A rental firm that serves solar farms and large roofs needs a tracked solar panel cleaning robot. One operator steers it by radio from beside the array, while it drives over the modules and washes them with piped water. Today its crews use poles, which is slow and puts people on wet glass.

Customers treat hired machines roughly. Units are dragged out of vans, tipped on end, hosed down and put away wet. Worn items must be changed at the depot with hand tools. The robot must not scratch or crack modules, or run over its own hose. It must hold still on a slope when the operator lets go.

Volume is 200 a year. The maker is a builder of outdoor machinery with sheet metal, machining, welding, plastics and electronics assembly, and has moulders, foundries, extruders and catalogue suppliers within reach.

| Need | Target or limit |
|---|---|
| Washed width | at least 1.0 m |
| Travel speed | at least 20 m/min |
| Slope, wet glass | 15°, with the hose in tow |
| Gap between modules | 30 mm |
| Module edge | stops by itself, forwards and backwards, with both tracks on the glass |
| Running time | 4 h per charge, 24 V, mean draw 150 W |
| Water | 3/8 inch hose, 20 m, up to 10 bar |
| Hose loads | 50 N drag; 30 N hanging; 100 N when a hand presses down on it |
| Size for the van, hose aside | 1.35 × 1.10 × 0.32 m |
| Mass without hose | 42 kg, carried by two |
| Environment | outdoors and wet, IP65, 0 to 50 °C |

## Design

**What the slope and the hose ask for**

I budget 38 kg, which is 373 N. On 15° the weight pulls back with 373 × sin 15° = 97 N, and the hose adds 50 N. The wash head may push back too, so traction comes first. The van's limits shape the rest.

**One roller, driven from behind**

Two disc brushes could cover the width, but each would be 500 mm across, and so would the head be deep. A roller's hood is only 186 mm deep. With discs the robot would grow from 0.99 m to about 1.3 m, past the 1.10 m limit. I choose a 140 mm roller of eleven bought 100 mm sections, so a worn section can be replaced alone.

A motor in line with the roller would add 164 mm and a coupling to a 1,176 mm head, about 1.36 m in all. It won't fit inside the 25 mm core tube either. So it lies behind the hood and drives through an 06B chain on two 14-tooth sprockets. It gives 4.5 N m rated at 250 rpm, or 4.5 / 0.07 = 64 N at the bristle tips. At the 10 N m peak the chain pulls 10 / 0.0214 = 467 N, and the 12 mm stainless stub shaft sees about 84 MPa in bending at its bearing.

A silicone blade follows the brush, with an estimated 20 N of drag. It runs ahead of the tracks, so they drive on wiped glass.

The head hangs on two 10 mm pins. A knob screw sets the brush from 20 mm of overlap to 25 mm above the glass. The head can float up from the screw over a frame lip. Screwed right down, the knob locks the head for carrying.

**Tracks that hold and don't slip**

Weight, hose, brush and blade together need (97 + 50 + 64 + 20) × 0.07 / 2 = 8.1 N m at each drive pulley. A 120 W brushed motor on a 60:1 worm gives 11 N m rated and 20 peak. A planetary box would waste less, but would need a brake to hold about 5 N m per side at rest. The worm holds by itself. The price is that a dead robot can't be pushed. It needs a recovery line that keeps off the tracks, so that nobody fetches it across wet glass. That need is missed so far. The line has to drag locked tracks, which at the grip that the slope asks for takes 0.64 × 360 + 97 = 327 N uphill. The hose's boom would keep it off the tracks, but where the line runs down over an edge, such a pull at the boom's tip could make 327 × 0.63 = 206 N m, against 63 from a hand. Where the line is made fast has to be worked out; its pull and any scratches are to be tested.

A smooth belt would have to grip wet pulleys. At a friction of 0.2 over half a turn, the peak pull of 20 / 0.07 = 286 N needs some 330 N in the slack run. A toothed T10 belt, 100 mm wide with a soft rubber tread, needs only to be snug. Its 44-tooth pulley moves 440 mm a turn, so 50 rpm gives 22 m/min. A rib in a groove guides it, so the pulleys need no flanges. To pass the 5 mm rib over both pulleys takes π × 10 = 31.4 mm of slack. The idler slides 19 mm forward and gives 38.

The pulleys are acetal, which needs no coat. A key would press on acetal with about 30 MPa at peak, so an aluminium hub takes the key. Six screws pass the torque on at 20 / 0.029 / 6 / (5 × 8) = 2.9 MPa. Between the pulleys, each belt runs under one fixed roller and two on sprung arms.

**Body and battery**

The 24 V, 26 Ah pack is 116 mm wide and stands between the two track motors, with 4.5 mm from pack to motor. That sets the body's width of 276 mm. At 200 a year I don't want moulds for a box this size. The body is 2.5 mm 5052 sheet, laser-cut, bent, welded all round and powder-coated. A coaming presses 1.5 mm into the lid's foam, and magnets hold the lid shut. The standoffs under the electronics are blind, so the floor stays tight.

The other pieces follow the same volume. Plates are laser-cut, with their fits and threads drilled in jigs. Head arms, lugs and hubs are machined from 6061. Shafts are turned from 304 stainless. Beam, brush tube, boom and squeegee angle are sawn from 6063 sections. Gearmotors, belts, chain, bearings, seals, brush sections, sensors and fittings are bought.

**Keeping the hose off the tracks**

A hose that trails from the deck would get under a track in the first turn. A boom that turns all round carries it outward. The farthest track corner is 572 mm from the boom's axis, so I make the boom 630 mm long. Water passes through the hollow post, then outside the body to a spray bar with four fan nozzles. No water joint lies inside the body. A nut on the rotary union clamps the hose on its barb, so two spanners are enough to change it; a crimped ferrule would have to be cut.

A hand's 100 N at the tip makes 63 N m. The boom sees 68 MPa at its hose slot, and the post 118 MPa at its shoulder. The pedestal's feet bear most with the boom pointing fore or aft. The two far screws are 58 mm from the edge on which the pedestal tips, so each holds 63 / 0.058 / 2 = 543 N. On 16 mm to the leg, over half a foot less its hole, 29 × 4² / 6, that is 112 MPa, of the steel's 205 or so. In the body's gauge of 2.5 mm it would be 112 × (4 / 2.5)² = 287 MPa, and a foot might bend under a hand. So the pedestal is of 4 mm steel, for some 0.2 kg more.

**Wiring and edges**

A 30 A fuse covers the drives, which take 21 A at full rating. The rocker drops their relay, so it cuts all three. The head's leads leave through two sealed plugs and run outside the hood in clips, clear of the bristles. Two ultrasonic sensors look down ahead of the hood and one behind the body. At an edge the drivers short the track motors. I estimate a stop in 35 mm. A button on the handset, while held, lets the robot creep on at 3 m/min to wash the last strip. It works at a front edge only: at a rear one, the stop and a full creep would make 35 + 150 = 185 mm, and the rear axle reaches the edge 110 mm after the sensor. A thumb could hold it until the tracks leave the glass, so the controller ends the creep after 3 s in all, which is 150 mm, and allows another only once the sensors have seen glass again. The brush reaches the edge 114 mm after the sensors and the front axle 344 mm, so the creep may be a fifth too slow or twice too fast; it is to be tested on the slope.

**Assembly and depot work**

The body is welded and coated first. Gearmotors go in through the hatch, then shafts, pulleys, rollers and belts from outside. Rods and centre axles are screwed into the inner plate and stand by themselves, so the outer plate comes off without the track falling apart. Electronics and battery follow. The head is built apart and pinned on, and lid and boom come last. For a new brush, guard, chain and the brush's sprocket come off, the bearings are unscrewed, and the roller drops out through slots that open downward.

**Check against the brief**

- Washed width: met, 1.10 m of bristles.
- Speed: met, 22 m/min at the rated motor speed.
- Slope: torque met straight uphill, 8.1 of 11 N m; for turns it has to be worked out. Grip to be tested: it needs 231 / 360 = 0.64 on wet glass, and more as brush and blade take weight off the tracks. This is the target I trust least. Standing still takes (97 + 50) / 360 = 0.41. If the glass gives less, tread or brush pressure must change.
- Gap: I put the centre of mass about 100 mm behind the front axle, so 30 mm shouldn't tip the robot. To be tested, also for whether a gap trips the edge sensors.
- Edge, forwards: met by estimate. The sensors look 344 mm ahead of the front axle, and after the stop and a full creep 344 − 35 − 150 = 159 mm remain. Stopping distance and creep to be tested.
- Edge, backwards: missed on a skewed approach. The single sensor is 110 mm behind the rear axle, and beyond about 17° a track corner can pass the edge before the robot stops. One sensor behind each track's outer corner must replace it, with a guard that bears the robot when it is tipped on end: 110 − 35 = 75 mm then remain at any skew. How the guard spans the belts, and still lets a key reach the inner tension screws, has to be worked out.
- Running time: not shown. 24 × 26 / 150 = 4.2 h, almost no reserve, and a pack that has lost a twentieth falls short. The 150 W mean draw is to be tested; steady climbing will take more, and the brush alone draws 24 × 8 = 192 W at its rating. Room for a larger pack has to be worked out.
- Water: hose and rotary union are rated for 10 bar or more. Push-in fittings, link tube and nozzles have no rating yet, and must be bought to match. Leaks to be tested.
- Hose loads: drag is in the torque sum; 100 N is met by the sums for boom, post and feet, with 118 MPa at most, of the steel's 205 or so, and 30 N with three tenths of that; the deck under the feet is to be tested. In reverse nothing takes up the slack hose. How it then stays off the tracks has to be worked out and tested.
- Size: met, 1.21 × 0.99 × 0.29 m with the boom parked over the right track.
- Mass: 38 kg by estimate, to be weighed; the pieces still missing must fit in the other 4 kg. Carrying by two: missed, as the second carrier has no handle.
- IP65 and 0 to 50 °C: to be tested.
- Rough handling: missed. Tipped on either end, the robot stands on edge sensors and their 1.5 mm brackets, so the front ones need a guard too.

Some points stay open. The head makes the robot nose-heavy, so the front pulleys load the glass most; that needs a test on real modules, also for scratches from brush, blade and turning tracks. Both handles are on the head, and the second carrier holds the track plates. That invites a drop, so the rear needs a handle too. On the rear wall it would hide the glass from the edge sensor above it, and higher up there is no room. Its place has to be worked out together with the rear sensors' guard. With the brush fully raised, the blade barely leaves the glass; the depth bracket's lower jaw must let the head rise farther.

Not yet in the model that follows:
- Needed before release: rear sensors with their guard, front sensor guard, rear handle, recovery line, a lower jaw that lets the head rise farther, and a way to keep slack hose off the tracks in reverse.

design.py (build123d, millimetres) builds the pieces and their assembly, and ends with product, the parts list, where each made piece names the folder of its shop programs. Its other words: bodies: what moves as one, the first standing still; joins: how the copies of a body hold; joints: a tree, each at 0 in the pose drawn; stops: copies that meet at the end of a range; couples: gears, screws, belts and cables; followers: pushed along until they touch; rolls: how it runs on the floor; springs: their two ends; cables: drawn only; order: each copy with the way it comes from, and how far; show: about six seconds of the product at work; along: threaded on before the wire is fixed; yearly: how many are made in a year; spec: the ratings, loads, sizes and flows of such a product; drives: what moves each axis. Part 1 of 4:

FILE: design.py
"""Tracked solar panel cleaning robot: x to its right, y forward, z up from the glass."""
import functools
import math

from build123d import *


SIDES = (-1, 1)
WALL, SHEET = 2.5, 1.5  # the two gauges of bent aluminium; the inside radius of a bend is one gauge
LEAD = 0.5  # lead-in chamfers
EDGE_BREAK = 0.4  # on the cut edges that a hand meets: small pieces are tumbled and large ones chamfered, but drawn square
CLEAR = {3: 3.4, 4: 4.5, 5: 5.5, 6: 6.6, 8: 9}  # clearance holes, ISO 273
CLINCH = {3: (4.2, 6.3, 1.5), 4: (5.4, 7.9, 2), 5: (6.4, 8.7, 2), 6: (8.7, 11, 4)}  # hole, body, height
STANDOFF_HOLE = {3: 4.2, 4: 7.1}
G18, G14 = (9.73, 0.907), (13.16, 1.337)  # pipe threads G1/8 and G1/4, ISO 228

# Body
BODY_X, REAR_Y, DECK_Z, DECK_FRONT, NOSE = 138, -325, 160, 265, 40
FLOOR_Z, HEEL = 30, 30  # the floor and its chamfer under the rear wall
FRONT_Y, INSIDE_X, INSIDE_Z = DECK_FRONT + NOSE, BODY_X - WALL, FLOOR_Z + WALL
HATCH_X, HATCH_Y, COAMING_H = 103, (-259, 118), 10.5
HATCH_MID, HATCH_L = sum(HATCH_Y) / 2, HATCH_Y[1] - HATCH_Y[0]
ARM_SCREW_X, ARM_SCREW_Z = 110, (81, 108)  # the same on both end walls
ARM_SCREWS = [(s * ARM_SCREW_X, z) for s in SIDES for z in ARM_SCREW_Z]
ROCKER, ROCKER_CUT, ROCKER_DEPTH = (-82, 134), (22, 30), 22  # KCD4 cut-out
ROCKER_TABS = (5.5, 8, 9)  # across, up and length
METER, METER_CUT, METER_DEPTH = (93, 138), (58, 28), 12
REAR_GLAND, REAR_SENSOR_Z = (-36, 120), 134  # the sensor's lead goes through the gland before its crimps are pushed into the plug
MOTOR_PLUG, SENSOR_PLUG, VENT = (45, 56), (-45, 56), (-80, 54)  # on the front wall
ANTENNA, ANTENNA_H = (97, 252), 52  # upright on the deck, ahead of the pedestal and under the boom's sweep
MOTOR_PLUG_D, SENSOR_PLUG_D, ANTENNA_D, GLAND_D = 21, 13, 6.35, 12  # SP21, SP13, SMA and M12 bulkheads
BULKHEAD_L, ELBOW_PLUG = 14, (26, 34)
DOUBLER, DOUBLER_R = (150, 70, 3), 8  # under the boom's pedestal
CLIP, CLIP_BORE, CLIP_Z = (14, 14, 2), 6.5, 5.5  # self-adhesive cable clip

# Lid
LID_X, LID_Y, LID_Z, LID_H = 122, (-285, 140), 175.5, 14.5
LID_RELIEF = 2 * SHEET + 1  # a relief in place of each closed corner
TAB_W, TAB_L, TAB_R = 80, 16, 12
DOME_Y, DOME_D, DOME_H, DOME_STEM = -72, 50, 31, 16
GASKET_W, GASKET_T = 12, 5
HINGE_X, HINGE_W, HINGE_HOLES, HINGE_FOOT_Y = 85, 36, 22, 157
HINGE_Y, HINGE_SCREW_Z, LID_OPEN = LID_Y[1] + 3.5, LID_Z - 9.5, 109
HINGE_SCREWS = [s * HINGE_X + k * HINGE_HOLES / 2 for s in SIDES for k in SIDES]
MAGNET_X, MAGNET_Y, MAGNET_D, LID_STOP = 60, -274.5, 15, 2  # a rubber stop keeps each pair apart, so that it pulls with 26 N
MAGNET_H = (LID_Z - SHEET - DECK_Z - LID_STOP) / 2

# Battery and electrics
BATTERY, BATTERY_Y, BATTERY_RIM, BATTERY_FLARE = (116, 216, 108), 4, 18, (10, 30)  # the flare's length and angle
WEBBING, WEBBING_FOLD = (25, 1.5, 164), (15, 62, 17)  # the pack's handle; its slack lies in two folds: from, to and height
STRAP_W, STRAP_T, STUD_X, STRAP_TOE, STRAP_PAD = 25, 4, 68, 76, (100, 20, 2)  # the pad is squeezed from 3
STRAP_H = BATTERY[2] + STRAP_PAD[2]
TRAY, TRAY_Y, TRAY_POST, BOARD_POST = (196, 144), -185, 12, 8
TRAY_Z, TRAY_TAPPED = FLOOR_Z + TRAY_POST, 5
BOARD_Z, BOARD_T, BOARD_R, BOARD_INSET = TRAY_Z + BOARD_POST, 1.6, 2, 4.5
TRAY_SCREWS = [(s * 91, y) for s in SIDES for y in (-2, -64)]
DRIVER, DRIVERS = (62, 60), [(k * 65, 39) for k in (-1, 0, 1)]
DRIVER_PLUGS = {"power": (10, -23), "motor": (0, 24), "signal": (-12, -24)}
CONTROLLER, CONTROLLER_AT = (88, 62), (-39, -36)
CONTROLLER_PLUGS = {"left": (-24, 24), "brush": (-3, 24), "right": (18, 24), "power": (38, 12), "receiver": (38, -10),
                    "rear sensor": (6, -25), "lamp": (26, -25), "head sensors": (-38, 4), "relay": (-28, -25)}
RELAY_PLUG_PITCH = 3  # Micro-Fit 3.0, which mates with none of the XH plugs of the 5 V leads
RECEIVER_AT, RELAY_AT, FUSE_AT, BLOCK_AT = (21, -50), (50, -54), (79, -40), (37, -4)
RECEIVER, RELAY, FUSE, BLOCK = (22, 36, 13), (28, 28, 30), (26, 36, 28), (36, 18, 22)
SOCKET, SOCKET_AT = (27, 10, 12), (30, 90)  # XT60, in the battery's rear face
RELAY_TAB, FUSE_HOLES, BLOCK_HOLES = 21, 48, 48
UNIT_SCREWS = [(RELAY_AT[0], RELAY_AT[1] + RELAY_TAB), *[(FUSE_AT[0], FUSE_AT[1] + k * FUSE_HOLES / 2) for k in SIDES],
               *[(BLOCK_AT[0] + k * BLOCK_HOLES / 2, BLOCK_AT[1]) for k in SIDES]]

# Edge sensors
BRACKET_W, BRACKET_L, BRACKET_EDGE, BRACKET_R = 64, 53, 7, 10
BRACKET_HOLE_X, BRACKET_HOLE_Z, FRONT_BRACKET_HOLE_Z = 26, 9, -28
SENSOR_SCREWS = [(s * 15, y) for s in SIDES for y in (10, 46)]
SENSOR_BOX, FRONT_SENSOR_X = (46, 46, 20), 515

# Tracks: a T10 belt (ISO 17396) of 142 teeth with a guide rib and a rubber tread
BELT_PITCH, BELT_TEETH, BELT_W, BELT_BACK, BELT_TOOTH, TREAD_T = 10, 142, 100, 2, 2.5, 4
RIB_W, RIB_H, RIB_GROOVE = 8, 5, 9
STUD_H, STUDS_ACROSS, STUD_ROWS = 1.2, 10, 208
PULLEY_TEETH, PULLEY_D = 44, 138.2
HOB_MODULE, HOB_SHIFT, HOB_BACKLASH = 3, 1, 1  # they generate the gap for a T10 tooth, 6.4 wide
RIM_D, HUB_D, HUB_W, WEB_W = 121, 44, 76, 8
BARREL_D, HUB_FLANGE, HUB_PCD, HUB_HOLES, WEB_HOLE = 28, (70, 8), 58, 6, 5.1  # the drive pulley's metal hub
TRACK_X, AXLE_Y = 199, (BELT_TEETH - PULLEY_TEETH) * BELT_PITCH / 4
AXLE_Z = PULLEY_D / 2 + BELT_BACK + TREAD_T
GROOVE_D = PULLEY_D - 2 * RIB_H - 1
INNER_T, INNER_R, INNER_END, OUTER_X, OUTER_T = 8, 43, 30, 260, 6
INNER_X = BODY_X + INNER_T
PLATE_Z, PLATE_HIGH, PLATE_NECK, PLATE_R = (33, 113), 161, 182, 25
WINDOW, WINDOW_Z = (128, 28), 77
INNER_WINDOWS = [(-12, 84, 174, 44), (178, AXLE_Z, 44, 30), (-170, AXLE_Z, 60, 30)]
SPACER_AF, SPACERS = 14, [(k * 153, z) for k in SIDES for z in (44, 102)]
MOUNTS = [(y, z) for y in (-206, 92) for z in (48, 102)]
TAKE_UP = (-4, 19)  # forward, the idler gives the belt 38 of slack, of which its guide rib needs 31.4 to pass over the pulleys
AXLE_D, AXLE_FLATS, AXLE_END, COLLAR_D = 15, 12, 283, 19
LUG, LUG_Y, LUG_SCREWS, LUG_TAPPED, PUSH_X, PUSH_SEAT = (8, 36, 18), -213, 24, 10, 276, 1.5
HOUSING_D, HOUSING_T, HOUSING_PILOT, HOUSING_BORE, HOUSING_PCD = 44, 9, 24, 18, 35
BEARINGS = {"6000": (10, 26, 8, 15.1), "6002": (15, 32, 9, 20.4), "6901": (12, 24, 6, 15.8)}  # bore, outside, width, inner ring
PLASTIC_PRESS, SLIDING_SEAT = 0.0055, 0.01  # a bearing in acetal is 0.55% tight, of which half is left at 50 C; an H7 seat in metal
ECLIPS = {8: (16, 1), 12: (23, 1.3)}  # DIN 6799: groove, then outside and thickness

# Track drive: size 030 worm gearbox, bore 14, spigot 55, four M6 on 65
GEARBOX_W, GEARBOX_SPIGOT, GEARBOX_PCD, GEARBOX_BORE, WORM_OFFSET = 58, (55, 2.5), 65, 14, 30
FLANGE_D, FLANGE_T, FLANGE_PILOT, FLANGE_BORE, SEAL, PAPER = 82, 12, 36, 21, (18, 28, 7), 0.5
PILOT_FLAT, FLANGE_SINK = 16, (11, 6.5)  # the flat clocks the drive in the wall; the flange's own screws lie in counterbores
FLANGE_X, PILOT_L = INSIDE_X - PAPER, PAPER + WALL + INNER_T - LEAD
GEARBOX_X = FLANGE_X - FLANGE_T - GEARBOX_W / 2
KEY, KEY_L, KEY_SEAT = 5, 50, 3  # DIN 6885 A
KEY_X = (GEARBOX_X + 1, TRACK_X)
SHAFT_X = (GEARBOX_X - GEARBOX_W / 2, GEARBOX_X + GEARBOX_W / 2 + GEARBOX_SPIGOT[1], TRACK_X - HUB_W / 2, OUTER_X - HOUSING_T, OUTER_X + 4)

# Road rollers and swing arms, for the most part
ROLLER_D, ROLLER_W, ROLLER_CORE, ROLLER_DISH, ROLLER_BORE, ROD_D, SPIGOT = 70, 60, 40, 58, 22, 10, (7.9, 5.5)
SPIGOT_NOSE, TOMMY_D, TOMMY_X = (0.8, 2), 4, (53, 37)  # the spigot's taper; the holes by which pivot rod and centre axle are screwed in
ROLLER_Z = TREAD_T + BELT_BACK + BELT_TOOTH + ROLLER_D / 2
PIVOT_Y, PIVOT_Z, SWING_W, SWING_WEB, SWING_WEB_Z, SWING_UP = 118, 72, 90, 20, (-12, 36), 13
SWING_ROLLER, SWING_HORN, SWING_R = (-42, ROLLER_Z - PIVOT_Z), (-11, 44), 10
SWING_HEEL, SWING_RELIEF, SWING_DOWN = (26.5, -32), 10, 3  # the heels meet the lower spacer while the spring is still taut
BUSH_D, BUSH_FLANGE = 12, (18, 1)  # flanged polymer bush for a 10 mm shaft, ISO 3547
ANCHOR_Y, ANCHOR_Z = 60, 104
POST_D, POST_L, POST_AF, POST_HEXAGON, POST_HEAD, POST_STUD = 5, 12, 11, 2, (7.5, 1.8), 6  # the spring's eye passes between head and outer plate, and slips over the head
SPRING_D, SPRING_WIRE, SPRING_COILS = 11, 1.5, 21  # 2.5 N/mm: 20 N at rest, 14 and 45 N at the arm's stops, with its initial tension
SPRING_EYE = SPRING_D - 2 * SPRING_WIRE
SPRING_FREE = (SPRING_COILS + 1) * SPRING_WIRE + 2 * SPRING_EYE
SPRING_X = (TRACK_X + SWING_W / 2 + OUTER_X) / 2
SPRING_L = math.dist((ANCHOR_Y, ANCHOR_Z), (PIVOT_Y + SWING_HORN[0], PIVOT_Z + SWING_HORN[1])) + POST_D  # inside the eyes, which bear on the posts' far sides

# Brush head
HEAD_X, END_T, END_BLOCK = (-620, 556), 4, 10
HOOD_L, HEAD_MID = HEAD_X[1] - HEAD_X[0] - 2 * END_T, sum(HEAD_X) / 2
BEAM_PLAY = 0.6  # beam and blocks go in between the welded, coated end plates; the end screws draw it shut
BEAM_L = HOOD_L - 2 * END_BLOCK - BEAM_PLAY
BEAM_Y, BEAM_Z, BEAM, SLOT_LIP = 382, 68, (20, 40), 1.8  # 20 x 40 profile with 6 mm slots
BEAM_REAR, BEAM_FRONT, BEAM_LOW, BEAM_TOP = BEAM_Y - BEAM[0] / 2, BEAM_Y + BEAM[0] / 2, BEAM_Z - BEAM[1] / 2, BEAM_Z + BEAM[1] / 2
SLOT_Z = (BEAM_Z - BEAM[0] / 2, BEAM_Z + BEAM[0] / 2)
BEAM_SCREWS = [HEAD_MID + k * 283 for k in range(-2, 3)]
HOOD_FACETS = [(0, 19), (90, 35), (45, 27), (18, 35), (0, 44), (-25, 50), (-60, 50), (-90, 39)]  # slope and length, from the beam forward
HOOD_SCREW_Z, END_LOW = 76, 38
RISER, CROWN, BROW = 1, 4, 6  # the facets that carry clips; all leads run outside the hood
P_CLIP, P_CLIP_REACH, MOTOR_LEAD_D, SENSOR_LEAD_D = (12, 1.5), 11, 8, 4  # width and wall, and from screw to lead; the motor's lead is a sheathed 2 x 2.5 mm2
BROW_CLIPS, MOTOR_CLIP = (160, 300, 440), (215, 21)  # along the hood, and up the riser
SPLITTER, SPLITTER_SCREWS, M8_PLUG = (30, 24, 11), 16, (10, 30, 7)  # the plug's diameter, length and thread
HANDLE_X, HANDLE_HOLES, HANDLE, HANDLE_FOOT = 232, 150, (172, 36, 22), 12
HANDLE_SCREWS = [HEAD_MID + s * HANDLE_X + k * HANDLE_HOLES / 2 for s in SIDES for k in SIDES]
ANGLE, BLADE_T, STRIP, STRIP_Z = (20, 3), 3, (2, 20), 37
BLADE_LAY, BLADE_WEAR = 60, 4  # the flat blade is 4 longer than its room, and lies over by this angle; slots take up its wear
STRIP_SCREWS = [HEAD_MID + (k - 3.5) * 164 for k in range(8)]
BRUSH_Y, BRUSH_Z, BRUSH_D, BRUSH_CORE, SECTION_L, SECTIONS = 475, 70, 140, 50, 100, 11
TUBE, TUBE_WALL = 25, 2  # square tube of brush and boom
BRUSH_TUBE_L, CROSS_BOLT, STUB_PLUG, STUB_D, END_HOLE = 1134, 11, (20.8, 50), 12, 14  # the cross bolts leave the sections room to grow when warm
STUB_L, CROSS_HOLE = (20, 41.5), 5.2
KFL_HOLES, KFL_FOOT, KFL_W, KFL_SET_SCREW = 48, 5.5, 16, 13.7  # flange bearing KFL001
CHAIN_PITCH, CHAIN_LINKS, CHAIN_ROLLER, SPROCKET_TEETH, CHAIN_TILT = 9.525, 52, 6.35, 14, 5.7  # 06B, ISO 606
SPROCKET_R = CHAIN_PITCH / 2 / math.sin(math.pi / SPROCKET_TEETH)
CHAIN_SPAN = (CHAIN_LINKS - SPROCKET_TEETH) / 2 * CHAIN_PITCH
MOTOR_Y, MOTOR_Z = BRUSH_Y - CHAIN_SPAN * math.cos(math.radians(CHAIN_TILT)), BRUSH_Z + CHAIN_SPAN * math.sin(math.radians(CHAIN_TILT))
DRIVE_T, CHAIN_TAKE_UP, MOTOR_PILOT, MOTOR_PCD, MOTOR_SQUARE = 5, 2, 30, 45, 58
DRIVE_X = HEAD_X[1] + DRIVE_T
SPROCKET_X, SPROCKET_W, SPROCKET_L, SMALL_KEY = DRIVE_X + 0.5, 5.3, 15, (4, 14, 2.5)
GUARD_R, GUARD_H, GUARD_POSTS = (30, 34), 20, (-135, -57)
DRIVE_CLAMPS, HEAD_WINDOW = ((-70, -44), 10), {5: 11, 6: 12}  # the drive plate's screws lie between the chain's runs; windows clear the other heads
SPRAY_L, SPRAY_BORE, SPRAY_FIN, SPRAY_Z = 940, 8.8, (3, 16), 92
SPRAY_BACK, SPRAY_FACE, SPRAY_LAND, NOZZLE_DIP = 7.5, 10, 13, 15  # the bore's distance to back and faces
NOZZLES, SPRAY_SCREWS = [k * 280 for k in (-1.5, -0.5, 0.5, 1.5)], [k * 240 for k in (-1.5, -0.5, 0.5, 1.5)]

# Head mount
PIN_Y, PIN_Z, PIN_D, PIN_HEAD = 350, sum(ARM_SCREW_Z) / 2, 9.95, (16, 3)
FOOT_T, ARM_X, ARM_W, ARM_H, ARM_T, ARM_R = 8, 86, 34, 44, 12, 13
EAR_T, EAR_R, EAR_FOOT, EAR_SCREWS = 10, 12, 50, 32
EAR_X = ARM_X - 0.3 - BUSH_FLANGE[1] - EAR_T / 2
PIN_GRIP = ARM_X + ARM_T - (EAR_X - EAR_T / 2) + 2.2
MOUNT_PLATE = (266, 44, 4)
MOUNT_Y = FRONT_Y + MOUNT_PLATE[2]
DEPTH_W, DEPTH_SCREWS, DEPTH_Y, DEPTH_SCREW_Z = 44, 28, 323, 108
DEPTH_BLOCK, DEPTH_TOP, DEPTH_JAWS, DEPTH_BACK = (30, 50), 118, (80, 100), 6  # the tail swings between the jaws
TAIL_ANGLE, KNOB_L, KNOB, KNOB_HUB = (55, 45), 35, (50, 10), (18, 5.5)  # the screw meets the tail at the pins' height
DEPTH_HOLES = [(s * DEPTH_SCREWS / 2, DEPTH_SCREW_Z) for s in SIDES]
MOUNT_SCREWS = ARM_SCREWS + DEPTH_HOLES

# Boom
BOOM_Y, BOOM_L, BOOM_ANGLE, BOOM_SLOT = 195, 630, -22, (115, 220, 16)
PEDESTAL, PEDESTAL_T, PEDESTAL_FOOT, PEDESTAL_LIP, PEDESTAL_WINDOW = (78, 70, 65), 4, 23, 18, 40  # in 2.5 mm its feet would bend under a hand on the boom
PEDESTAL_SCREWS = [(s * 53, k * 23) for s in SIDES for k in SIDES]
SWIVEL_Z = DECK_Z + PEDESTAL[2]
SWIVEL_D, SWIVEL_FLANGE, SWIVEL_PCD, SWIVEL_SHOULDER, SWIVEL_TOP, SWIVEL_BORE = 17.95, (54, 6), 46, (22, 5.5), 35.8, 9
SWIVEL_ENDS = (-PEDESTAL_T - SWIVEL_FLANGE[1], SWIVEL_TOP)
HUB, HUB_BORE, HUB_NOSE, HUB_SPIGOT, HUB_SCREWS = 28, 20, 16, (20.7, 45), (28, 50)
BOOM_Z = SWIVEL_Z + SWIVEL_SHOULDER[1] + 1 + HUB / 2
THRUST_WASHER = (15, 28, 2.5)  # ISO 7089, size 14
HOSE_D, HOSE_BORE, HOSE_Z, BARB_X, LINK_D = 14, 9.5, 278, (52, 72), 8  # 3/8 inch supply hose, 8 mm link tube
HOSE_TAIL = (320, 46)  # beyond the boom, and below it

LOW, HIGH = (Align.CENTER, Align.CENTER, Align.MIN), (Align.CENTER, Align.CENTER, Align.MAX)


def polar(r, degrees, centre=(0, 0)):
    return centre[0] + r * math.cos(math.radians(degrees)), centre[1] + r * math.sin(math.radians(degrees))


def square_on(pcd, centre=(0, 0), turn=0):
    """Four holes on a circle, at the corners of a square."""
    return [polar(pcd / 2, turn + 45 + 90 * k, centre) for k in range(4)]


def along_chain(u, v=0):
    """The point u ahead of the brush's axis on the line of the chain, and v above that line."""
    return polar(v, 90 - CHAIN_TILT, polar(u, -CHAIN_TILT, (BRUSH_Y, BRUSH_Z)))


def board_holes(size, at=(0, 0)):
    return [(at[0] + i * (size[0] / 2 - BOARD_INSET), at[1] + k * (size[1] / 2 - BOARD_INSET)) for i in SIDES for k in SIDES]


def hood_line():
    """The outside of the hood, facet by facet."""
    line = [(BEAM_FRONT - HOOD_FACETS[0][1], BEAM_TOP + SHEET)]
    for slope, length in HOOD_FACETS:
        line.append(polar(length, slope, line[-1]))
    return line


def on_hood(facet, x, along=None):
    """A place on the outside of a facet, in its middle or so far from its rear edge; its y points forward along it."""
    slope, length = HOOD_FACETS[facet]
    return Pos(x, *polar(along or length / 2, slope, hood_line()[facet])) * Rot(slope, 0, 0)


HOOD_FRONT = hood_line()[-1][0]
TUBE_CLIP, MOTOR_LEAD_CLIP = on_hood(CROWN, P_CLIP_REACH) * Rot(0, 0, 90), on_hood(RISER, *MOTOR_CLIP) * Rot(0, 0, 180)
SENSOR_CLIPS = [on_hood(CROWN, SENSOR_PLUG[0] + P_CLIP_REACH) * Rot(0, 0, 90), *[on_hood(BROW, HEAD_MID + s * x) * Rot(0, 0, 180) for s in SIDES for x in BROW_CLIPS]]
SPLITTER_AT = on_hood(BROW, SENSOR_PLUG[0]) * Rot(0, 0, 180)
P_CLIPS, SPLITTER_HOLES = [TUBE_CLIP, MOTOR_LEAD_CLIP, *SENSOR_CLIPS], [SPLITTER_AT * Pos(s * SPLITTER_SCREWS / 2, 0) for s in SIDES]
DRIVE_SCREWS = [along_chain(u, k * DRIVE_CLAMPS[1]) for u in DRIVE_CLAMPS[0] for k in SIDES]
WALL_SCREWS = square_on(GEARBOX_PCD, (AXLE_Y, AXLE_Z), 45)
BOARD_SCREWS = [p for at in DRIVERS for p in board_holes(DRIVER, at)] + board_holes(CONTROLLER, CONTROLLER_AT)
FRONT_SENSOR_SCREWS = [HEAD_MID + s * FRONT_SENSOR_X + k * BRACKET_HOLE_X for s in SIDES for k in SIDES]
KFL_SCREWS = [along_chain(k * KFL_HOLES / 2) for k in SIDES]
MOTOR_SCREWS = square_on(MOTOR_PCD, (MOTOR_Y, MOTOR_Z))
SPRAY_Y, HOOD_NUTS = HOOD_FRONT + SPRAY_BACK, [HEAD_MID + x for x in SPRAY_SCREWS] + FRONT_SENSOR_SCREWS


def rounded(corners):
    """A face through corners (x, y) or (x, y, radius)."""
    with BuildSketch(mode=Mode.PRIVATE) as face:
        area = sum(a[0] * b[1] - a[1] * b[0] for a, b in zip(corners, corners[1:] + corners[:1]))
        Polygon(*[c[:2] for c in (corners if area > 0 else corners[::-1])], align=None)
        for x, y, r in (c for c in corners if len(c) == 3 and c[2]):
            fillet(face.vertices().sort_by_distance((x, y, 0))[0], r)
    return face.sketch


def folded(line, t, inside=None):
    """The section of a sheet that lies to the left of a line, bent at its corners."""
    r = inside or t
    ways = [math.atan2(b[1] - a[1], b[0] - a[0]) for a, b in zip(line, line[1:])]
    near, far = [], []
    for (x, y), before, after in zip(line, ways[:1] + ways, ways + ways[-1:]):
        turn = math.remainder(after - before, math.tau)
        radii = (0, 0) if abs(turn) < 1e-9 else (r + t, r) if turn > 0 else (r, r + t)
        near.append((x, y, radii[0]))
        far.append((*polar(t / math.cos(turn / 2), math.degrees(before + turn / 2) + 90, (x, y)), radii[1]))
    return rounded(near + far[::-1])


def tangent(point, centre, r, hand):
    """Where a line from the point touches the circle; hand 1 lies anticlockwise from the point."""
    toward = math.degrees(math.atan2(point[1] - centre[1], point[0] - centre[0]))
    return polar(r, toward + hand * math.degrees(math.acos(r / math.dist(point, centre))), centre)


def spun(profile):
    """The half section (radius, z) of a turned piece, ready to revolve about z."""
    return Plane.XZ * rounded(profile)


def holes(points, d, plane=Plane.XY, depth=None):
    """Holes at points of a plane: right through, or so deep under it."""
    with Locations([Location(plane) * Pos(*p) for p in points]):
        if depth:
            Cylinder(d / 2, depth, align=HIGH, mode=Mode.SUBTRACT)
        else:
            Hole(d / 2)


def wall_at(y):
    """An end wall, with x and z as its coordinates; its holes go forward from y."""
    return Plane.XZ.offset(-y)


def hexagon(across_flats, z0, z1, turn=0):
    with BuildSketch(Plane.XY.offset(z0), mode=Mode.PRIVATE) as section:
        RegularPolygon(across_flats / 2, 6, major_radius=False, rotation=turn)
    return Solid.extrude(section.sketch.face(), (0, 0, z1 - z0))


def pilot_outline(play=0, at=(0, 0)):
    """The gearbox flange's pilot with its flat toward -x, or a hole for it with so much play all round."""
    with BuildSketch(mode=Mode.PRIVATE) as outline:
        with Locations(at):
            Circle(FLANGE_PILOT / 2 + play)
        with Locations((at[0] - PILOT_FLAT - play, at[1])):
            Rectangle(FLANGE_PILOT, FLANGE_PILOT, align=(Align.MAX, Align.CENTER), mode=Mode.SUBTRACT)
    return outline.sketch


def tube_plug(side):
    """The section of what fits into the square tube."""
    r = side / 2
    return rounded([(-r, -r, 2), (r, -r, 2), (r, r, 2), (-r, r, 2)])


# ---------------------------------------------------------------- Body

def make_hull():
    with BuildPart() as hull:
        line = [(REAR_Y, DECK_Z - WALL), (REAR_Y, FLOOR_Z + HEEL), (REAR_Y + HEEL, FLOOR_Z), (FRONT_Y, FLOOR_Z)]
        extrude(Plane.YZ * folded(line, WALL), amount=BODY_X, both=True)
        rear = wall_at(REAR_Y)
        with BuildSketch(rear):
            with Locations(ROCKER):
                Rectangle(*ROCKER_CUT)
            with Locations(METER):
                Rectangle(*METER_CUT)
        extrude(amount=-WALL, mode=Mode.SUBTRACT)
        holes(ARM_SCREWS, CLINCH[6][0], rear, WALL)
        holes([(s * BRACKET_HOLE_X, REAR_SENSOR_Z + BRACKET_HOLE_Z) for s in SIDES], CLINCH[4][0], rear, WALL)
        holes([REAR_GLAND], GLAND_D + 0.3, rear, WALL)
        holes([(x, TRAY_Y + y) for x, y in TRAY_SCREWS], STANDOFF_HOLE[4])
        holes([(s * STUD_X, BATTERY_Y) for s in SIDES], 5)
    return hull.part


def make_deck():
    with BuildPart() as deck:
        line = [(FRONT_Y, INSIDE_Z), (FRONT_Y, DECK_Z - NOSE), (DECK_FRONT, DECK_Z), (REAR_Y, DECK_Z)]
        extrude(Plane.YZ * folded(line, WALL), amount=BODY_X, both=True)
        with BuildSketch(Plane.XY.offset(DECK_Z)):
            with Locations((0, HATCH_MID)):
                RectangleRounded(2 * HATCH_X, HATCH_L, SHEET)
        extrude(amount=-WALL, mode=Mode.SUBTRACT)
        holes([(x, BOOM_Y + y) for x, y in PEDESTAL_SCREWS], CLEAR[5] + 0.5)
        holes([(x, HINGE_FOOT_Y) for x in HINGE_SCREWS], CLINCH[3][0])
        holes([ANTENNA], ANTENNA_D + 0.3)
        front = wall_at(FRONT_Y - WALL)
        holes(MOUNT_SCREWS, CLINCH[6][0], front, WALL)
        for at, d in ((MOTOR_PLUG, MOTOR_PLUG_D), (SENSOR_PLUG, SENSOR_PLUG_D), (VENT, GLAND_D)):
            holes([at], d + 0.3, front, WALL)
    return deck.part


def make_deck_doubler():
    with BuildPart() as doubler:
        with BuildSketch():
            RectangleRounded(*DOUBLER[:2], DOUBLER_R)
        extrude(amount=DOUBLER[2])
        holes(PEDESTAL_SCREWS, CLINCH[5][0])
    return doubler.part


def make_side_wall():
    mitre = WALL * math.tan(math.pi / 8)
    rear, front, top = REAR_Y + WALL, FRONT_Y - WALL, DECK_Z - WALL
    with BuildPart() as wall:
        extrude(rounded([(rear, top), (rear, FLOOR_Z + HEEL + mitre, WALL), (REAR_Y + HEEL + mitre, INSIDE_Z, WALL), (front, INSIDE_Z),
                         (front, DECK_Z - NOSE - mitre, WALL), (DECK_FRONT - mitre, top, WALL)]), amount=WALL)
        extrude(pilot_outline(0.3, (AXLE_Y, AXLE_Z)), amount=WALL, mode=Mode.SUBTRACT)
        holes(WALL_SCREWS, CLEAR[6] + 0.4)
        holes(MOUNTS, CLINCH[6][0])
    return wall.part


def make_coaming():
    """One half of the rim that keeps water out of the hatch."""
    x, y = HATCH_X + SHEET, HATCH_L / 2 + SHEET
    with BuildPart() as rim:
        extrude(folded([(0, -y), (x, -y), (x, y), (0, y)], SHEET), amount=COAMING_H)
    return rim.part


def make_lid():
    rear, front = LID_Y
    with BuildPart() as lid:
        sides = folded([(LID_X, -LID_H), (LID_X, 0), (-LID_X, 0), (-LID_X, -LID_H)], SHEET)
        extrude(wall_at(front - LID_RELIEF) * sides, amount=front - rear - 2 * LID_RELIEF)
        ends = folded([(front, -LID_H), (front, 0), (rear, 0), (rear, -LID_H)], SHEET)
        extrude(Plane.YZ * ends, amount=LID_X - LID_RELIEF, both=True)
        with Locations([(s * (LID_X - SHEET / 2), (rear + front) / 2, -LID_H) for s in SIDES]):
            Box(SHEET, front - rear, LID_H - 2 * SHEET, align=LOW)
        with Locations([(0, y, -LID_H) for y in (rear + SHEET / 2, front - SHEET / 2)]):
            Box(2 * (LID_X - SHEET - 0.3), SHEET, LID_H - 2 * SHEET, align=LOW)
        with Locations((0, rear, 0)):
            Box(TAB_W + 2 * SHEET, 2 * LID_RELIEF, LID_H, align=HIGH, mode=Mode.SUBTRACT)
        tab = [(-TAB_W / 2, rear + LID_RELIEF), (-TAB_W / 2, rear - TAB_L, TAB_R), (TAB_W / 2, rear - TAB_L, TAB_R), (TAB_W / 2, rear + LID_RELIEF)]
        extrude(rounded(tab), amount=-SHEET)
        holes([(0, DOME_Y)], DOME_STEM + 0.3)
        holes([(x, HINGE_SCREW_Z - LID_Z) for x in HINGE_SCREWS], CLINCH[3][0], wall_at(front - SHEET), SHEET)
    return lid.part


GASKET = [(2 * HATCH_X + SHEET + k * GASKET_W, HATCH_L + SHEET + k * GASKET_W, r) for k, r in ((1, 8), (-1, 2))]  # outside, inside


def make_lid_gasket():
    with BuildPart() as gasket:
        with BuildSketch():
            RectangleRounded(*GASKET[0])
            RectangleRounded(*GASKET[1], mode=Mode.SUBTRACT)
        extrude(amount=GASKET_T)
    return gasket.part


def make_battery_tray():
    """Its rim flares, and leads the pack in from 6 mm aside."""
    x, y = BATTERY[0] / 2 + 2 * SHEET, BATTERY[1] / 2 + 2 * SHEET
    notch = 2 * SHEET + 1

    def section(half):
        wall = [(half, 0), (half, BATTERY_RIM), polar(BATTERY_FLARE[0], 90 - BATTERY_FLARE[1], (half, BATTERY_RIM))]
        return folded([(-a, z) for a, z in wall[::-1]] + wall, SHEET)

    with BuildPart() as tray:
        extrude(Plane.XZ * section(x), amount=y - notch, both=True)
        extrude(Plane.YZ * section(y), amount=x - notch, both=True)
        with BuildSketch():
            with Locations([(s * (x - notch + BATTERY_FLARE[0]), 0) for s in SIDES]):
                Rectangle(2 * BATTERY_FLARE[0], STRAP_W + 2 * SHEET + 2)
        extrude(amount=2 * BATTERY_RIM, mode=Mode.SUBTRACT)
        with BuildSketch():
            RectangleRounded(2 * STRAP_TOE, STRAP_W, 2)  # wings for the studs
        extrude(amount=SHEET)
        holes([(s * STUD_X, 0) for s in SIDES], CLEAR[5] + 0.5)
    return tray.part


def make_battery_strap():
    with BuildPart() as strap:
        with BuildSketch():
            RectangleRounded(2 * STRAP_TOE, STRAP_W, 4)
        extrude(amount=STRAP_T)
        holes([(s * STUD_X, 0) for s in SIDES], CLEAR[5] + 1)
    return strap.part


def make_board_tray():
    with BuildPart() as tray:
        with BuildSketch():
            RectangleRounded(*TRAY, 4)
        extrude(amount=SHEET)
        holes(TRAY_SCREWS, CLEAR[4] + 0.5)
        holes(BOARD_SCREWS, STANDOFF_HOLE[3])
        holes(UNIT_SCREWS, CLINCH[4][0])
    return tray.part


def bare_board(size):
    with BuildPart() as board:
        with BuildSketch():
            RectangleRounded(*size, BOARD_R)
        extrude(amount=BOARD_T)
        holes(board_holes(size), CLEAR[3] - 0.2)
    return board.part


def make_driver_board():
    return bare_board(DRIVER)


def make_controller_board():
    return bare_board(CONTROLLER)


def bracket_for_sensor(screw_z):
    """Its back lies on y = 0 and its shelf under z = 0; the back rises or hangs to its screws."""
    rises = screw_z > 0
    line = [(0, screw_z + BRACKET_EDGE), (0, -SHEET), (BRACKET_L, -SHEET)] if rises else [(BRACKET_L, 0), (0, 0), (0, screw_z - BRACKET_EDGE)]
    with BuildPart() as bracket:
        extrude(Plane.YZ * folded(line, SHEET), amount=BRACKET_W / 2, both=True)
        fillet(bracket.edges().filter_by(Axis.Z).group_by(Axis.Y)[-1], BRACKET_R)
        fillet(bracket.edges().filter_by(Axis.Y).group_by(Axis.Z)[-1 if rises else 0], 3)
        holes(SENSOR_SCREWS, CLEAR[3])
        holes([(s * BRACKET_HOLE_X, screw_z) for s in SIDES], CLEAR[4] + 0.3, wall_at(0), SHEET)
    return bracket.part


def make_sensor_bracket():
    return bracket_for_sensor(BRACKET_HOLE_Z)


def make_front_sensor_bracket():
    return bracket_for_sensor(FRONT_BRACKET_HOLE_Z)


# ---------------------------------------------------------------- Tracks

ROD_HOLES = [(k * PIVOT_Y, PIVOT_Z) for k in SIDES]
STUD_HOLES = SPACERS + ROD_HOLES + [(0, ROLLER_Z)]  # spacers, rods and centre axle are screwed into the inner plate, and stand by themselves
LUG_HOLES = [(LUG_Y, AXLE_Z + k * LUG_SCREWS / 2) for k in SIDES]
ANCHORS = [(k * ANCHOR_Y, ANCHOR_Z) for k in SIDES]
IDLER_SLOT, IDLER_TRAVEL = (sum(TAKE_UP) / 2 - AXLE_Y, AXLE_Z), TAKE_UP[1] - TAKE_UP[0]


def make_inner_plate():
    rear, low, high = -AXLE_Y - INNER_END, AXLE_Z - INNER_R, AXLE_Z + INNER_R
    with BuildPart() as plate:
        with BuildSketch():
            add(rounded([(rear, low, 30), (AXLE_Y, low), (AXLE_Y, high), (rear, high, 30)]))
            with Locations((AXLE_Y, AXLE_Z)):
                Circle(INNER_R)
            for y, z, length, height in INNER_WINDOWS:
                with Locations((y, z)):
                    SlotOverall(length, height, mode=Mode.SUBTRACT)
            with Locations(IDLER_SLOT):
                SlotCenterToCenter(IDLER_TRAVEL, AXLE_D + 0.3, mode=Mode.SUBTRACT)
            add(pilot_outline(0.15, (AXLE_Y, AXLE_Z)), mode=Mode.SUBTRACT)
        extrude(amount=INNER_T)
        holes(WALL_SCREWS + MOUNTS, CLEAR[6])
        holes(STUD_HOLES, 6)
        holes([(0, 0)], CLEAR[4], Plane((rear, AXLE_Z, INNER_T / 2), z_dir=(-1, 0, 0)), INNER_END)  # the inner tension screw
    return plate.part


def make_outer_plate():
    low, high = PLATE_Z
    half = [(AXLE_Y, AXLE_Z - PLATE_R), (PLATE_NECK, AXLE_Z - PLATE_R, 20), (PLATE_HIGH, low, 15),
            (PLATE_HIGH, high, 15), (PLATE_NECK, AXLE_Z + PLATE_R, 20), (AXLE_Y, AXLE_Z + PLATE_R)]
    mirrored = [(-c[0], *c[1:]) for c in half]
    with BuildPart() as plate:
        with BuildSketch():
            add(rounded(half[2::-1] + half[:2:-1] + mirrored[3:] + mirrored[:3]))
            with Locations([(k * AXLE_Y, AXLE_Z) for k in SIDES]):
                Circle(PLATE_R)
            with Locations((0, WINDOW_Z)):
                SlotOverall(*WINDOW, mode=Mode.SUBTRACT)
            with Locations(IDLER_SLOT):
                RectangleRounded(AXLE_D + IDLER_TRAVEL + 1, AXLE_FLATS + 0.3, 2, mode=Mode.SUBTRACT)
        extrude(amount=OUTER_T)
        holes([(AXLE_Y, AXLE_Z)], HOUSING_PILOT)
        holes(square_on(HOUSING_PCD, (AXLE_Y, AXLE_Z), 45) + LUG_HOLES, CLEAR[4])
        holes(SPACERS + [(0, ROLLER_Z)], CLEAR[6])
        holes(ROD_HOLES, SPIGOT[0] + 0.1)
        holes(ANCHORS, 5)
    return plate.part


SPAN = OUTER_X - INNER_X
SPACER_STUD, TAPPED = 7.5, 13  # an M6 stud, and the depth of the M6 holes in spacers and axles


RELIEF = {5: (3.8, 1.2), 6: (4.6, 1.5)}  # diameter and width of a thread's relief


def stud_profile(d, length):
    """A threaded stud under z = 0."""
    core, width = RELIEF[d]
    return [(0, -length), (d / 2 - LEAD, -length), (d / 2, LEAD - length), (d / 2, -width), (core / 2, -width), (core / 2, 0)]


def make_spacer():
    with BuildPart() as spacer:
        add(hexagon(SPACER_AF, 0, SPAN))
        revolve(spun(stud_profile(6, SPACER_STUD) + [(0, 0)]))
        holes([(0, 0)], 6, Plane.XY.offset(SPAN), TAPPED)
    return spacer.part


def tooth_gap():
    """One gap of a T10 pulley, as the hob leaves it."""
    pressure, pitch_r = math.radians(20), HOB_MODULE * PULLEY_TEETH / 2
    root, top = pitch_r + (HOB_SHIFT - 1.25) * HOB_MODULE, PULLEY_D / 2 + 1
    width = HOB_MODULE * (math.pi / 2 - 2 * HOB_SHIFT * math.tan(pressure)) + HOB_BACKLASH

    def flank(r, side):
        slope = math.acos(pitch_r * math.cos(pressure) / r)
        half = width / 2 / pitch_r + math.tan(slope) - slope - math.tan(pressure) + pressure
        return polar(r, side * math.degrees(half) + 180 / PULLEY_TEETH)

    with BuildSketch(mode=Mode.PRIVATE) as gap:
        with BuildLine():
            for side in SIDES:
                ThreePointArc(flank(root, side), flank((root + top) / 2, side), flank(top, side))
            for r in (root, top):
                Line(flank(r, -1), flank(r, 1))
        make_face()
    return gap.sketch


def pulley(bore):
    """A dished pulley with a groove for the belt's guide rib; bore is the half section's inside, from below up."""
    with BuildPart() as wheel:
        half = [(HUB_D / 2, HUB_W / 2), (HUB_D / 2, WEB_W / 2), (RIM_D / 2, WEB_W / 2), (RIM_D / 2, BELT_W / 2),
                (PULLEY_D / 2, BELT_W / 2), (PULLEY_D / 2, RIB_GROOVE / 2), (GROOVE_D / 2, RIB_GROOVE / 2)]
        revolve(spun(bore + half + [(r, -z) for r, z in half[::-1]]))
        with BuildSketch():
            with PolarLocations(0, PULLEY_TEETH):
                add(tooth_gap())
        extrude(amount=BELT_W / 2, both=True, mode=Mode.SUBTRACT)
    return wheel.part


def twin_seats(bearing, width, bore):
    """The inside of a plastic wheel with a bearing pressed into each end."""
    _, outside, wide, _ = BEARINGS[bearing]
    r, z = round(outside * (1 - PLASTIC_PRESS), 2) / 2, width / 2
    upper = [(bore / 2, z - wide), (r, z - wide), (r, z - LEAD), (r + LEAD, z)]
    return [(r, -z) for r, z in upper[::-1]] + upper


IDLER_BORE, KEYWAY_TOP = 25, AXLE_D / 2 + KEY - KEY_SEAT + 0.3
WEB_SCREWS = [polar(HUB_PCD / 2, (k + 0.5) * 360 / HUB_HOLES) for k in range(HUB_HOLES)]


def make_idler_pulley():
    return pulley(twin_seats("6002", HUB_W, IDLER_BORE))


def make_drive_pulley():
    """It is centred on the drive hub's barrel, and its web is screwed on the hub's flange."""
    r, z = BARREL_D / 2, HUB_W / 2
    with BuildPart() as wheel:
        add(pulley([(r, -z), (r, z)]))
        with Locations((0, 0, -WEB_W / 2)):
            Cylinder(HUB_D / 2 + 1, z, align=HIGH, mode=Mode.SUBTRACT)
        holes(WEB_SCREWS, WEB_HOLE)
    return wheel.part


DRIVE_HUB = ((BARREL_D - 0.05, HUB_FLANGE[0], BARREL_D - 0.05), (-HUB_W / 2, -WEB_W / 2 - HUB_FLANGE[1], -WEB_W / 2, HUB_W / 2))


def make_drive_hub():
    """It takes the key's load: 30 MPa at the drive's peak, which its six screws pass to the acetal with 3 MPa."""
    with BuildPart() as hub:
        revolve(spun(stepped(*DRIVE_HUB)))
        Hole(AXLE_D / 2)
        chamfer(hub.edges().filter_by(GeomType.CIRCLE).group_by(SortBy.RADIUS)[0], LEAD)
        Box(KEYWAY_TOP, KEY, HUB_W, align=(Align.MIN, Align.CENTER, Align.CENTER), mode=Mode.SUBTRACT)
        holes(WEB_SCREWS, 5)
    return hub.part


def stepped(diameters, stations):
    """The half section of a shaft with a chamfer at each end and on each shoulder."""
    line = [(0, stations[0])]
    for d, before, after, z0, z1 in zip(diameters, [0, *diameters], [*diameters[1:], 0], stations, stations[1:]):
        line += [(d / 2 - LEAD, z0), (d / 2, z0 + LEAD)] if d > before + 2 * LEAD else [(d / 2, z0)]
        line += [(d / 2, z1 - LEAD), (d / 2 - LEAD, z1)] if d > after + 2 * LEAD else [(d / 2, z1)]
    return line + [(0, stations[-1])]


def clip_span(z, size, way):
    return z, z + way * (ECLIPS[size][1] + 0.05)


def clip_groove(z, size, d, way=1):
    """The groove of an E-clip that starts at z."""
    a, b = clip_span(z, size, way)
    revolve(spun([(size / 2, a), (d, a), (d, b), (size / 2, b)]), mode=Mode.SUBTRACT)


def keyseat(z, d, width, length, depth):
    with BuildSketch(Plane.YZ.offset(d / 2 - depth), mode=Mode.PRIVATE) as seat:
        with Locations((0, z)):
            SlotOverall(length, width, rotation=90)
    return Solid.extrude(seat.sketch.face(), (width, 0, 0))


SHAFT_D = (GEARBOX_BORE - 0.02, SEAL[0], AXLE_D - 0.03, BEARINGS["6901"][0] + 0.01)
SHAFT_CLIP = TRACK_X + HUB_W / 2 + 0.3


def make_drive_shaft():
    with BuildPart() as shaft:
        revolve(spun(stepped(SHAFT_D, SHAFT_X)))
        clip_groove(SHAFT_CLIP, 12, AXLE_D)
        for z, d in zip(KEY_X, (GEARBOX_BORE, AXLE_D)):
            add(keyseat(z, d, KEY, KEY_L, KEY_SEAT), mode=Mode.SUBTRACT)
    return shaft.part


AXLE_DS, AXLE_X = (AXLE_D, COLLAR_D, AXLE_D), (BODY_X + 0.3, INNER_X, TRACK_X - HUB_W / 2, AXLE_END)


def make_idler_axle():
    """Its x lies along the track."""
    with BuildPart() as axle:
        revolve(spun(stepped(AXLE_DS, AXLE_X)))
        with Locations([(0, k * AXLE_FLATS, OUTER_X) for k in SIDES]):
            Box(2 * AXLE_D, AXLE_FLATS, AXLE_END - OUTER_X, align=LOW, mode=Mode.SUBTRACT)
        holes([(0, BODY_X + INNER_T / 2)], 4, Plane.YZ)
        holes([(0, PUSH_X)], CLEAR[6], Plane.YZ.offset(AXLE_D / 2), PUSH_SEAT)
    return axle.part


SLEEVE_L, SLEEVE_BORE = OUTER_X - TRACK_X - HUB_W / 2 - 0.3, AXLE_D + 0.2


def make_idler_sleeve():
    with BuildPart() as sleeve:
        Cylinder(COLLAR_D / 2, SLEEVE_L, align=LOW)
        Hole(SLEEVE_BORE / 2)
    return sleeve.part


def make_tension_lug():
    with BuildPart() as lug:
        Box(*LUG, align=LOW)
        holes([(0, PUSH_X - OUTER_X - OUTER_T)], 6, Plane.YZ)
        holes([(0, k * LUG_SCREWS / 2) for k in SIDES], 4, Plane((0, 0, 0), z_dir=(0, 0, -1), x_dir=(1, 0, 0)), LUG_TAPPED)
    return lug.part


def housing_profile():
    """The outside and the inside of the bearing housing; z = 0 lies on the outer plate. It slides off the bearing, which stays on the shaft."""
    _, outside, wide, _ = BEARINGS["6901"]
    pilot, seat, end = HOUSING_PILOT / 2 - 0.02, (outside + SLIDING_SEAT) / 2, OUTER_T - LEAD
    return ([(HOUSING_D / 2, -HOUSING_T), (HOUSING_D / 2, 0), (pilot, 0), (pilot, end - LEAD), (pilot - LEAD, end)],
            [(HOUSING_BORE / 2, end), (HOUSING_BORE / 2, wide - HOUSING_T), (seat, wide - HOUSING_T), (seat, LEAD - HOUSING_T), (seat + LEAD, -HOUSING_T)])


def make_bearing_housing():
    outside, inside = housing_profile()
    with BuildPart() as housing:
        revolve(spun(outside + inside))
        holes(square_on(HOUSING_PCD, turn=45), 4)
    return housing.part


def flange_profile():
    """The outside, the seal's seat and the gearbox's register; z = 0 lies on the gasket at the side wall."""
    r, seat, register, floor = FLANGE_PILOT / 2, SEAL[1] / 2, GEARBOX_SPIGOT[0] / 2 + 0.02, GEARBOX_SPIGOT[1] + LEAD - FLANGE_T
    return ([(FLANGE_D / 2, -FLANGE_T), (FLANGE_D / 2, 0), (r, 0), (r, PILOT_L - LEAD), (r - LEAD, PILOT_L)],
            [(seat + LEAD, PILOT_L), (seat, PILOT_L - LEAD), (seat, PILOT_L - SEAL[2]), (FLANGE_BORE / 2, PILOT_L - SEAL[2])],
            [(FLANGE_BORE / 2, floor), (register, floor), (register, LEAD - FLANGE_T), (register + LEAD, -FLANGE_T)])


def make_gearbox_flange():
    """It is screwed on the gearbox at the bench; four more screws from outside draw it to the wall."""
    with BuildPart() as flange:
        revolve(spun(sum(flange_profile(), [])))
        with Locations((-PILOT_FLAT, 0, 0)):
            Box(FLANGE_PILOT, FLANGE_PILOT, PILOT_L, align=(Align.MAX, Align.CENTER, Align.MIN), mode=Mode.SUBTRACT)
        holes(square_on(GEARBOX_PCD), CLEAR[6])
        holes(square_on(GEARBOX_PCD), FLANGE_SINK[0], depth=FLANGE_SINK[1])
        holes(square_on(GEARBOX_PCD, turn=45), 6)
    return flange.part


def make_flange_gasket():
    with BuildPart() as gasket:
        Cylinder(FLANGE_D / 2, PAPER, align=LOW)
        extrude(pilot_outline(0.15), amount=PAPER, mode=Mode.SUBTRACT)
        holes(square_on(GEARBOX_PCD, turn=45), CLEAR[6])
    return gasket.part


ROLLER_GROOVE = ROLLER_D - 2 * (RIB_H - BELT_TOOTH) - 1


def make_road_roller():
    r, z = ROLLER_D / 2, ROLLER_W / 2
    half = [(ROLLER_DISH / 2, ROLLER_CORE / 2), (ROLLER_DISH / 2, z), (r - 1, z), (r, z - 1), (r, RIB_GROOVE / 2), (ROLLER_GROOVE / 2, RIB_GROOVE / 2)]
    with BuildPart() as roller:
        revolve(spun(twin_seats("6000", ROLLER_CORE, ROLLER_BORE) + half + [(r, -z) for r, z in half[::-1]]))
    return roller.part


ROLLER_CLIP, ARM_CLIP = ROLLER_CORE / 2 + 0.15, SWING_W / 2 + BUSH_FLANGE[1] + 0.3
SWING_AXLE_L = SWING_W - 2 * WALL
ROD_ENDS = (INNER_X - TRACK_X, OUTER_X - TRACK_X)  # from the middle of the track
PIVOT_ROD_D = ROD_D - 0.04


def studded_rod(d, end):
    """The half section of a rod from its stud for the inner plate to its far shoulder."""
    return [(r, z + ROD_ENDS[0]) for r, z in stud_profile(6, SPACER_STUD)] + stepped([d], (ROD_ENDS[0], end))[1:-1]


def centre_axle_profile():
    return studded_rod(ROD_D, ROD_ENDS[1]) + [(0, ROD_ENDS[1])]

def pivot_rod_profile():
    r, shoulder, tip = SPIGOT[0] / 2, ROD_ENDS[1] - 0.2, ROD_ENDS[1] + SPIGOT[1]
    return studded_rod(PIVOT_ROD_D, shoulder) + [(r, shoulder), (r, tip - SPIGOT_NOSE[1]), (r - SPIGOT_NOSE[0], tip), (0, tip)]


def make_swing_axle():
    with BuildPart() as axle:
        revolve(spun(stepped([ROD_D], (-SWING_AXLE_L / 2, SWING_AXLE_L / 2))))
        for k in SIDES:
            clip_groove(k * ROLLER_CLIP, 8, ROD_D, k)
            holes([(0, 0)], 6, Plane((0, 0, k * SWING_AXLE_L / 2), z_dir=(0, 0, k)), TAPPED)
    return axle.part


def make_centre_axle():
    with BuildPart() as axle:
        revolve(spun(centre_axle_profile()))
        for k in SIDES:
            clip_groove(k * ROLLER_CLIP, 8, ROD_D, k)
        holes([(0, 0)], 6, Plane.XY.offset(ROD_ENDS[1]), TAPPED)
        holes([(0, TOMMY_X[1])], TOMMY_D, Plane.YZ)
    return axle.part


def make_pivot_rod():
    with BuildPart() as rod:
        revolve(spun(pivot_rod_profile()))
        for k in SIDES:
            clip_groove(k * ARM_CLIP, 8, ROD_D, k)
        holes([(0, TOMMY_X[0])], TOMMY_D, Plane.YZ)
    return rod.part


def make_swing_arm():
    """A bell crank folded as a U about its pivot, the z axis; its web faces the nearer pulley. The web stops it one way, and a heel on each cheek the other."""
    low, high = SWING_WEB_Z
    root, z = SWING_WEB - 2 * WALL, SWING_W / 2
    top, waist = (root - 9, high), (-17, 4)
    heel = [(*SWING_HEEL, 3), (SWING_HEEL[0], low - SWING_RELIEF, 3), (root - 2 * WALL, low - SWING_RELIEF, 4), (root - 2 * WALL, low, 4)]
    ends = [tangent(top, SWING_HORN, SWING_R, 1), tangent(waist, SWING_HORN, SWING_R, -1), tangent(waist, SWING_ROLLER, SWING_R, 1), tangent(SWING_HEEL, SWING_ROLLER, SWING_R, -1)]
    with BuildPart() as arm:
        with BuildSketch(Plane.XY.offset(-z), Plane.XY.offset(z - WALL)):
            add(rounded([(root, low), (root, high), (*top, 6), *ends[:2], (*waist, 20), *ends[2:], *heel]))
            with Locations(SWING_HORN, SWING_ROLLER):
                Circle(SWING_R)
        extrude(amount=WALL)
        web = folded([(root - 1, -z), (SWING_WEB, -z), (SWING_WEB, z), (root - 1, z)], WALL)
        extrude(wall_at(high) * web, amount=high - low)
        holes([(0, 0)], BUSH_D)
        holes([SWING_ROLLER], CLEAR[6])
        holes([SWING_HORN], CLINCH[5][0])
    return arm.part


def make_spring_post():
    with BuildPart() as post:
        r, top = POST_HEAD[0] / 2, POST_L + POST_HEAD[1]
        revolve(spun(stud_profile(5, POST_STUD) + [(POST_D / 2, 0), (POST_D / 2, POST_L), (r, POST_L), (r, top), (0, top)]))
        add(hexagon(POST_AF, 0, POST_HEXAGON))
    return post.part


def make_arm_spring():
    with BuildPart() as spring:
        Cylinder(SPRING_D / 2, SPRING_L, align=LOW)
        Hole(SPRING_D / 2 - SPRING_WIRE)
    return spring.part


# ---------------------------------------------------------------- Brush head

def beam_section():
    """A 20 x 40 profile with six slots, a hollow middle and two cores that take an M5 tap."""
    w, h = BEAM
    slot = [(3.1, 1), (3.1, -SLOT_LIP), (5.5, -SLOT_LIP), (5.5, -3.5), (2.9, -6.1)]
    slot += [(-x, y) for x, y in slot[::-1]]
    hollow = [(8.2, 2.7), (5.5, 2.7), (2.2, 6.1)]
    hollow += [(-x, y) for x, y in hollow[::-1]]
    with BuildSketch(mode=Mode.PRIVATE) as section:
        add(rounded([(-w / 2, -h / 2, 1), (w / 2, -h / 2, 1), (w / 2, h / 2, 1), (-w / 2, h / 2, 1)]))
        with Locations([Location((0, k * h / 2), 90 - 90 * k) for k in SIDES] + [Location((i * w / 2, k * w / 2), -90 * i) for i in SIDES for k in SIDES]):
            add(rounded(slot), mode=Mode.SUBTRACT)
        add(rounded(hollow + [(x, -y) for x, y in hollow[::-1]]), mode=Mode.SUBTRACT)
        with Locations([(0, k * w / 2) for k in SIDES]):
            Circle(2.1, mode=Mode.SUBTRACT)
    return section.sketch


BEAM_TAPPED = 20


def make_beam():
    with BuildPart() as beam:
        extrude(Plane.YZ * beam_section(), amount=BEAM_L / 2, both=True)
        for s in SIDES:
            holes([(0, k * BEAM[0] / 2) for k in SIDES], 5, Plane((s * BEAM_L / 2, 0, 0), x_dir=(0, 1, 0), z_dir=(s, 0, 0)), BEAM_TAPPED)
        holes([(x - HEAD_MID, 0) for x in HANDLE_SCREWS], CLEAR[5], Plane.XZ)
    return beam.part


def make_beam_end_block():
    """It closes the beam's slots, and spreads the end screws' load over the end plate."""
    with BuildPart() as block:
        Box(*BEAM, END_BLOCK, align=LOW)
        holes([(0, z - BEAM_Z) for z in SLOT_Z], CLEAR[5])
    return block.part


def make_hood():
    with BuildPart() as hood:
        extrude(Plane.YZ.offset(HEAD_MID) * folded(hood_line()[::-1], SHEET), amount=HOOD_L / 2, both=True)
        holes([(x, BEAM_Y) for x in BEAM_SCREWS], CLEAR[5] + 0.3)
        holes([(x, HOOD_SCREW_Z) for x in HOOD_NUTS], CLINCH[4][0], wall_at(HOOD_FRONT - SHEET), SHEET)
        with Locations(P_CLIPS + SPLITTER_HOLES):
            Cylinder(CLINCH[4][0] / 2, 4 * SHEET, mode=Mode.SUBTRACT)
    return hood.part


def make_end_plate():
    line = hood_line()
    with BuildPart() as plate:
        extrude(rounded([(BEAM_REAR, BEAM_LOW, 1), (BEAM_FRONT + 4, BEAM_LOW, 6), (BEAM_FRONT + 14, END_LOW, 6), (BRUSH_Y + 25, END_LOW, 20), (*line[-1], 3),
                         *[(*p, 2 * SHEET) for p in line[-2:1:-1]], (*line[1], SHEET), (BEAM_REAR, line[0][1], 1)]), amount=END_T)
        with BuildSketch():
            with Locations((BRUSH_Y, END_LOW)):
                SlotCenterToCenter(2 * (BRUSH_Z - END_LOW), END_HOLE, rotation=90)  # the brush goes in from below
        extrude(amount=END_T, mode=Mode.SUBTRACT)
        holes(KFL_SCREWS, CLEAR[6])
        holes([(BEAM_Y, z) for z in SLOT_Z], CLEAR[5] + 0.3)
    return plate.part


def make_drive_end_plate():
    with BuildPart() as plate:
        add(make_end_plate())
        holes(DRIVE_SCREWS, CLINCH[5][0])
    return plate.part


def make_drive_plate():
    """It carries the gearmotor, and slides on four slots of its own to set the chain."""
    rear, half, nose = MOTOR_Y - MOTOR_SQUARE / 2 - 1, MOTOR_SQUARE / 2 + 1, GUARD_R[1] + 3
    with BuildPart() as plate:
        with BuildSketch():
            corners = [(MOTOR_Y + half, MOTOR_Z + half + 1), (rear, MOTOR_Z + half + 1, 4), (rear, MOTOR_Z - half - 1, 4)]
            add(rounded(corners + [tangent(corners[2][:2], (BRUSH_Y, BRUSH_Z), nose, 1), tangent(corners[0], (BRUSH_Y, BRUSH_Z), nose, -1)]))
            with Locations((BRUSH_Y, BRUSH_Z)):
                Circle(nose)
            with Locations((BRUSH_Y, BRUSH_Z - nose)):
                SlotCenterToCenter(2 * nose, END_HOLE + 2 * CHAIN_TAKE_UP, rotation=90, mode=Mode.SUBTRACT)  # the brush comes out downward
            for points, d in ((DRIVE_SCREWS, CLEAR[5]), (KFL_SCREWS, HEAD_WINDOW[6]), ([(BEAM_Y, z) for z in SLOT_Z], HEAD_WINDOW[5])):
                with Locations(points):
                    SlotCenterToCenter(2 * CHAIN_TAKE_UP, d, rotation=-CHAIN_TILT, mode=Mode.SUBTRACT)
        extrude(amount=DRIVE_T)
        holes([(MOTOR_Y, MOTOR_Z)], MOTOR_PILOT + 0.3)
        holes(MOTOR_SCREWS, CLEAR[5])
        holes([along_chain(u) for u in GUARD_POSTS], 5)
    return plate.part


def guard_outline(inset=0):
    """Round both sprockets, with the brush's axis at the origin and the motor's on -x."""
    small, large = (r - inset for r in GUARD_R)
    lean = 90 + math.degrees(math.asin((large - small) / CHAIN_SPAN))
    with BuildSketch(mode=Mode.PRIVATE) as outline:
        with BuildLine():
            front = ThreePointArc(polar(large, -lean), (large, 0), polar(large, lean))
            rear = ThreePointArc(polar(small, lean, (-CHAIN_SPAN, 0)), (-CHAIN_SPAN - small, 0), polar(small, -lean, (-CHAIN_SPAN, 0)))
            Line(front @ 1, rear @ 0)
            Line(rear @ 1, front @ 0)
        make_face()
    return outline.sketch


GUARD_SEAM = 0.4


def make_guard_band():
    with BuildPart() as band:
        extrude(guard_outline() - guard_outline(SHEET), amount=GUARD_H)
        lean = math.degrees(math.asin((GUARD_R[1] - GUARD_R[0]) / CHAIN_SPAN))
        with Locations(Rot(0, 0, -lean) * Pos(-CHAIN_SPAN / 2, -GUARD_R[1])):  # the seam lies underneath
            Box(GUARD_SEAM, 4 * SHEET, GUARD_H, align=LOW, mode=Mode.SUBTRACT)
    return band.part
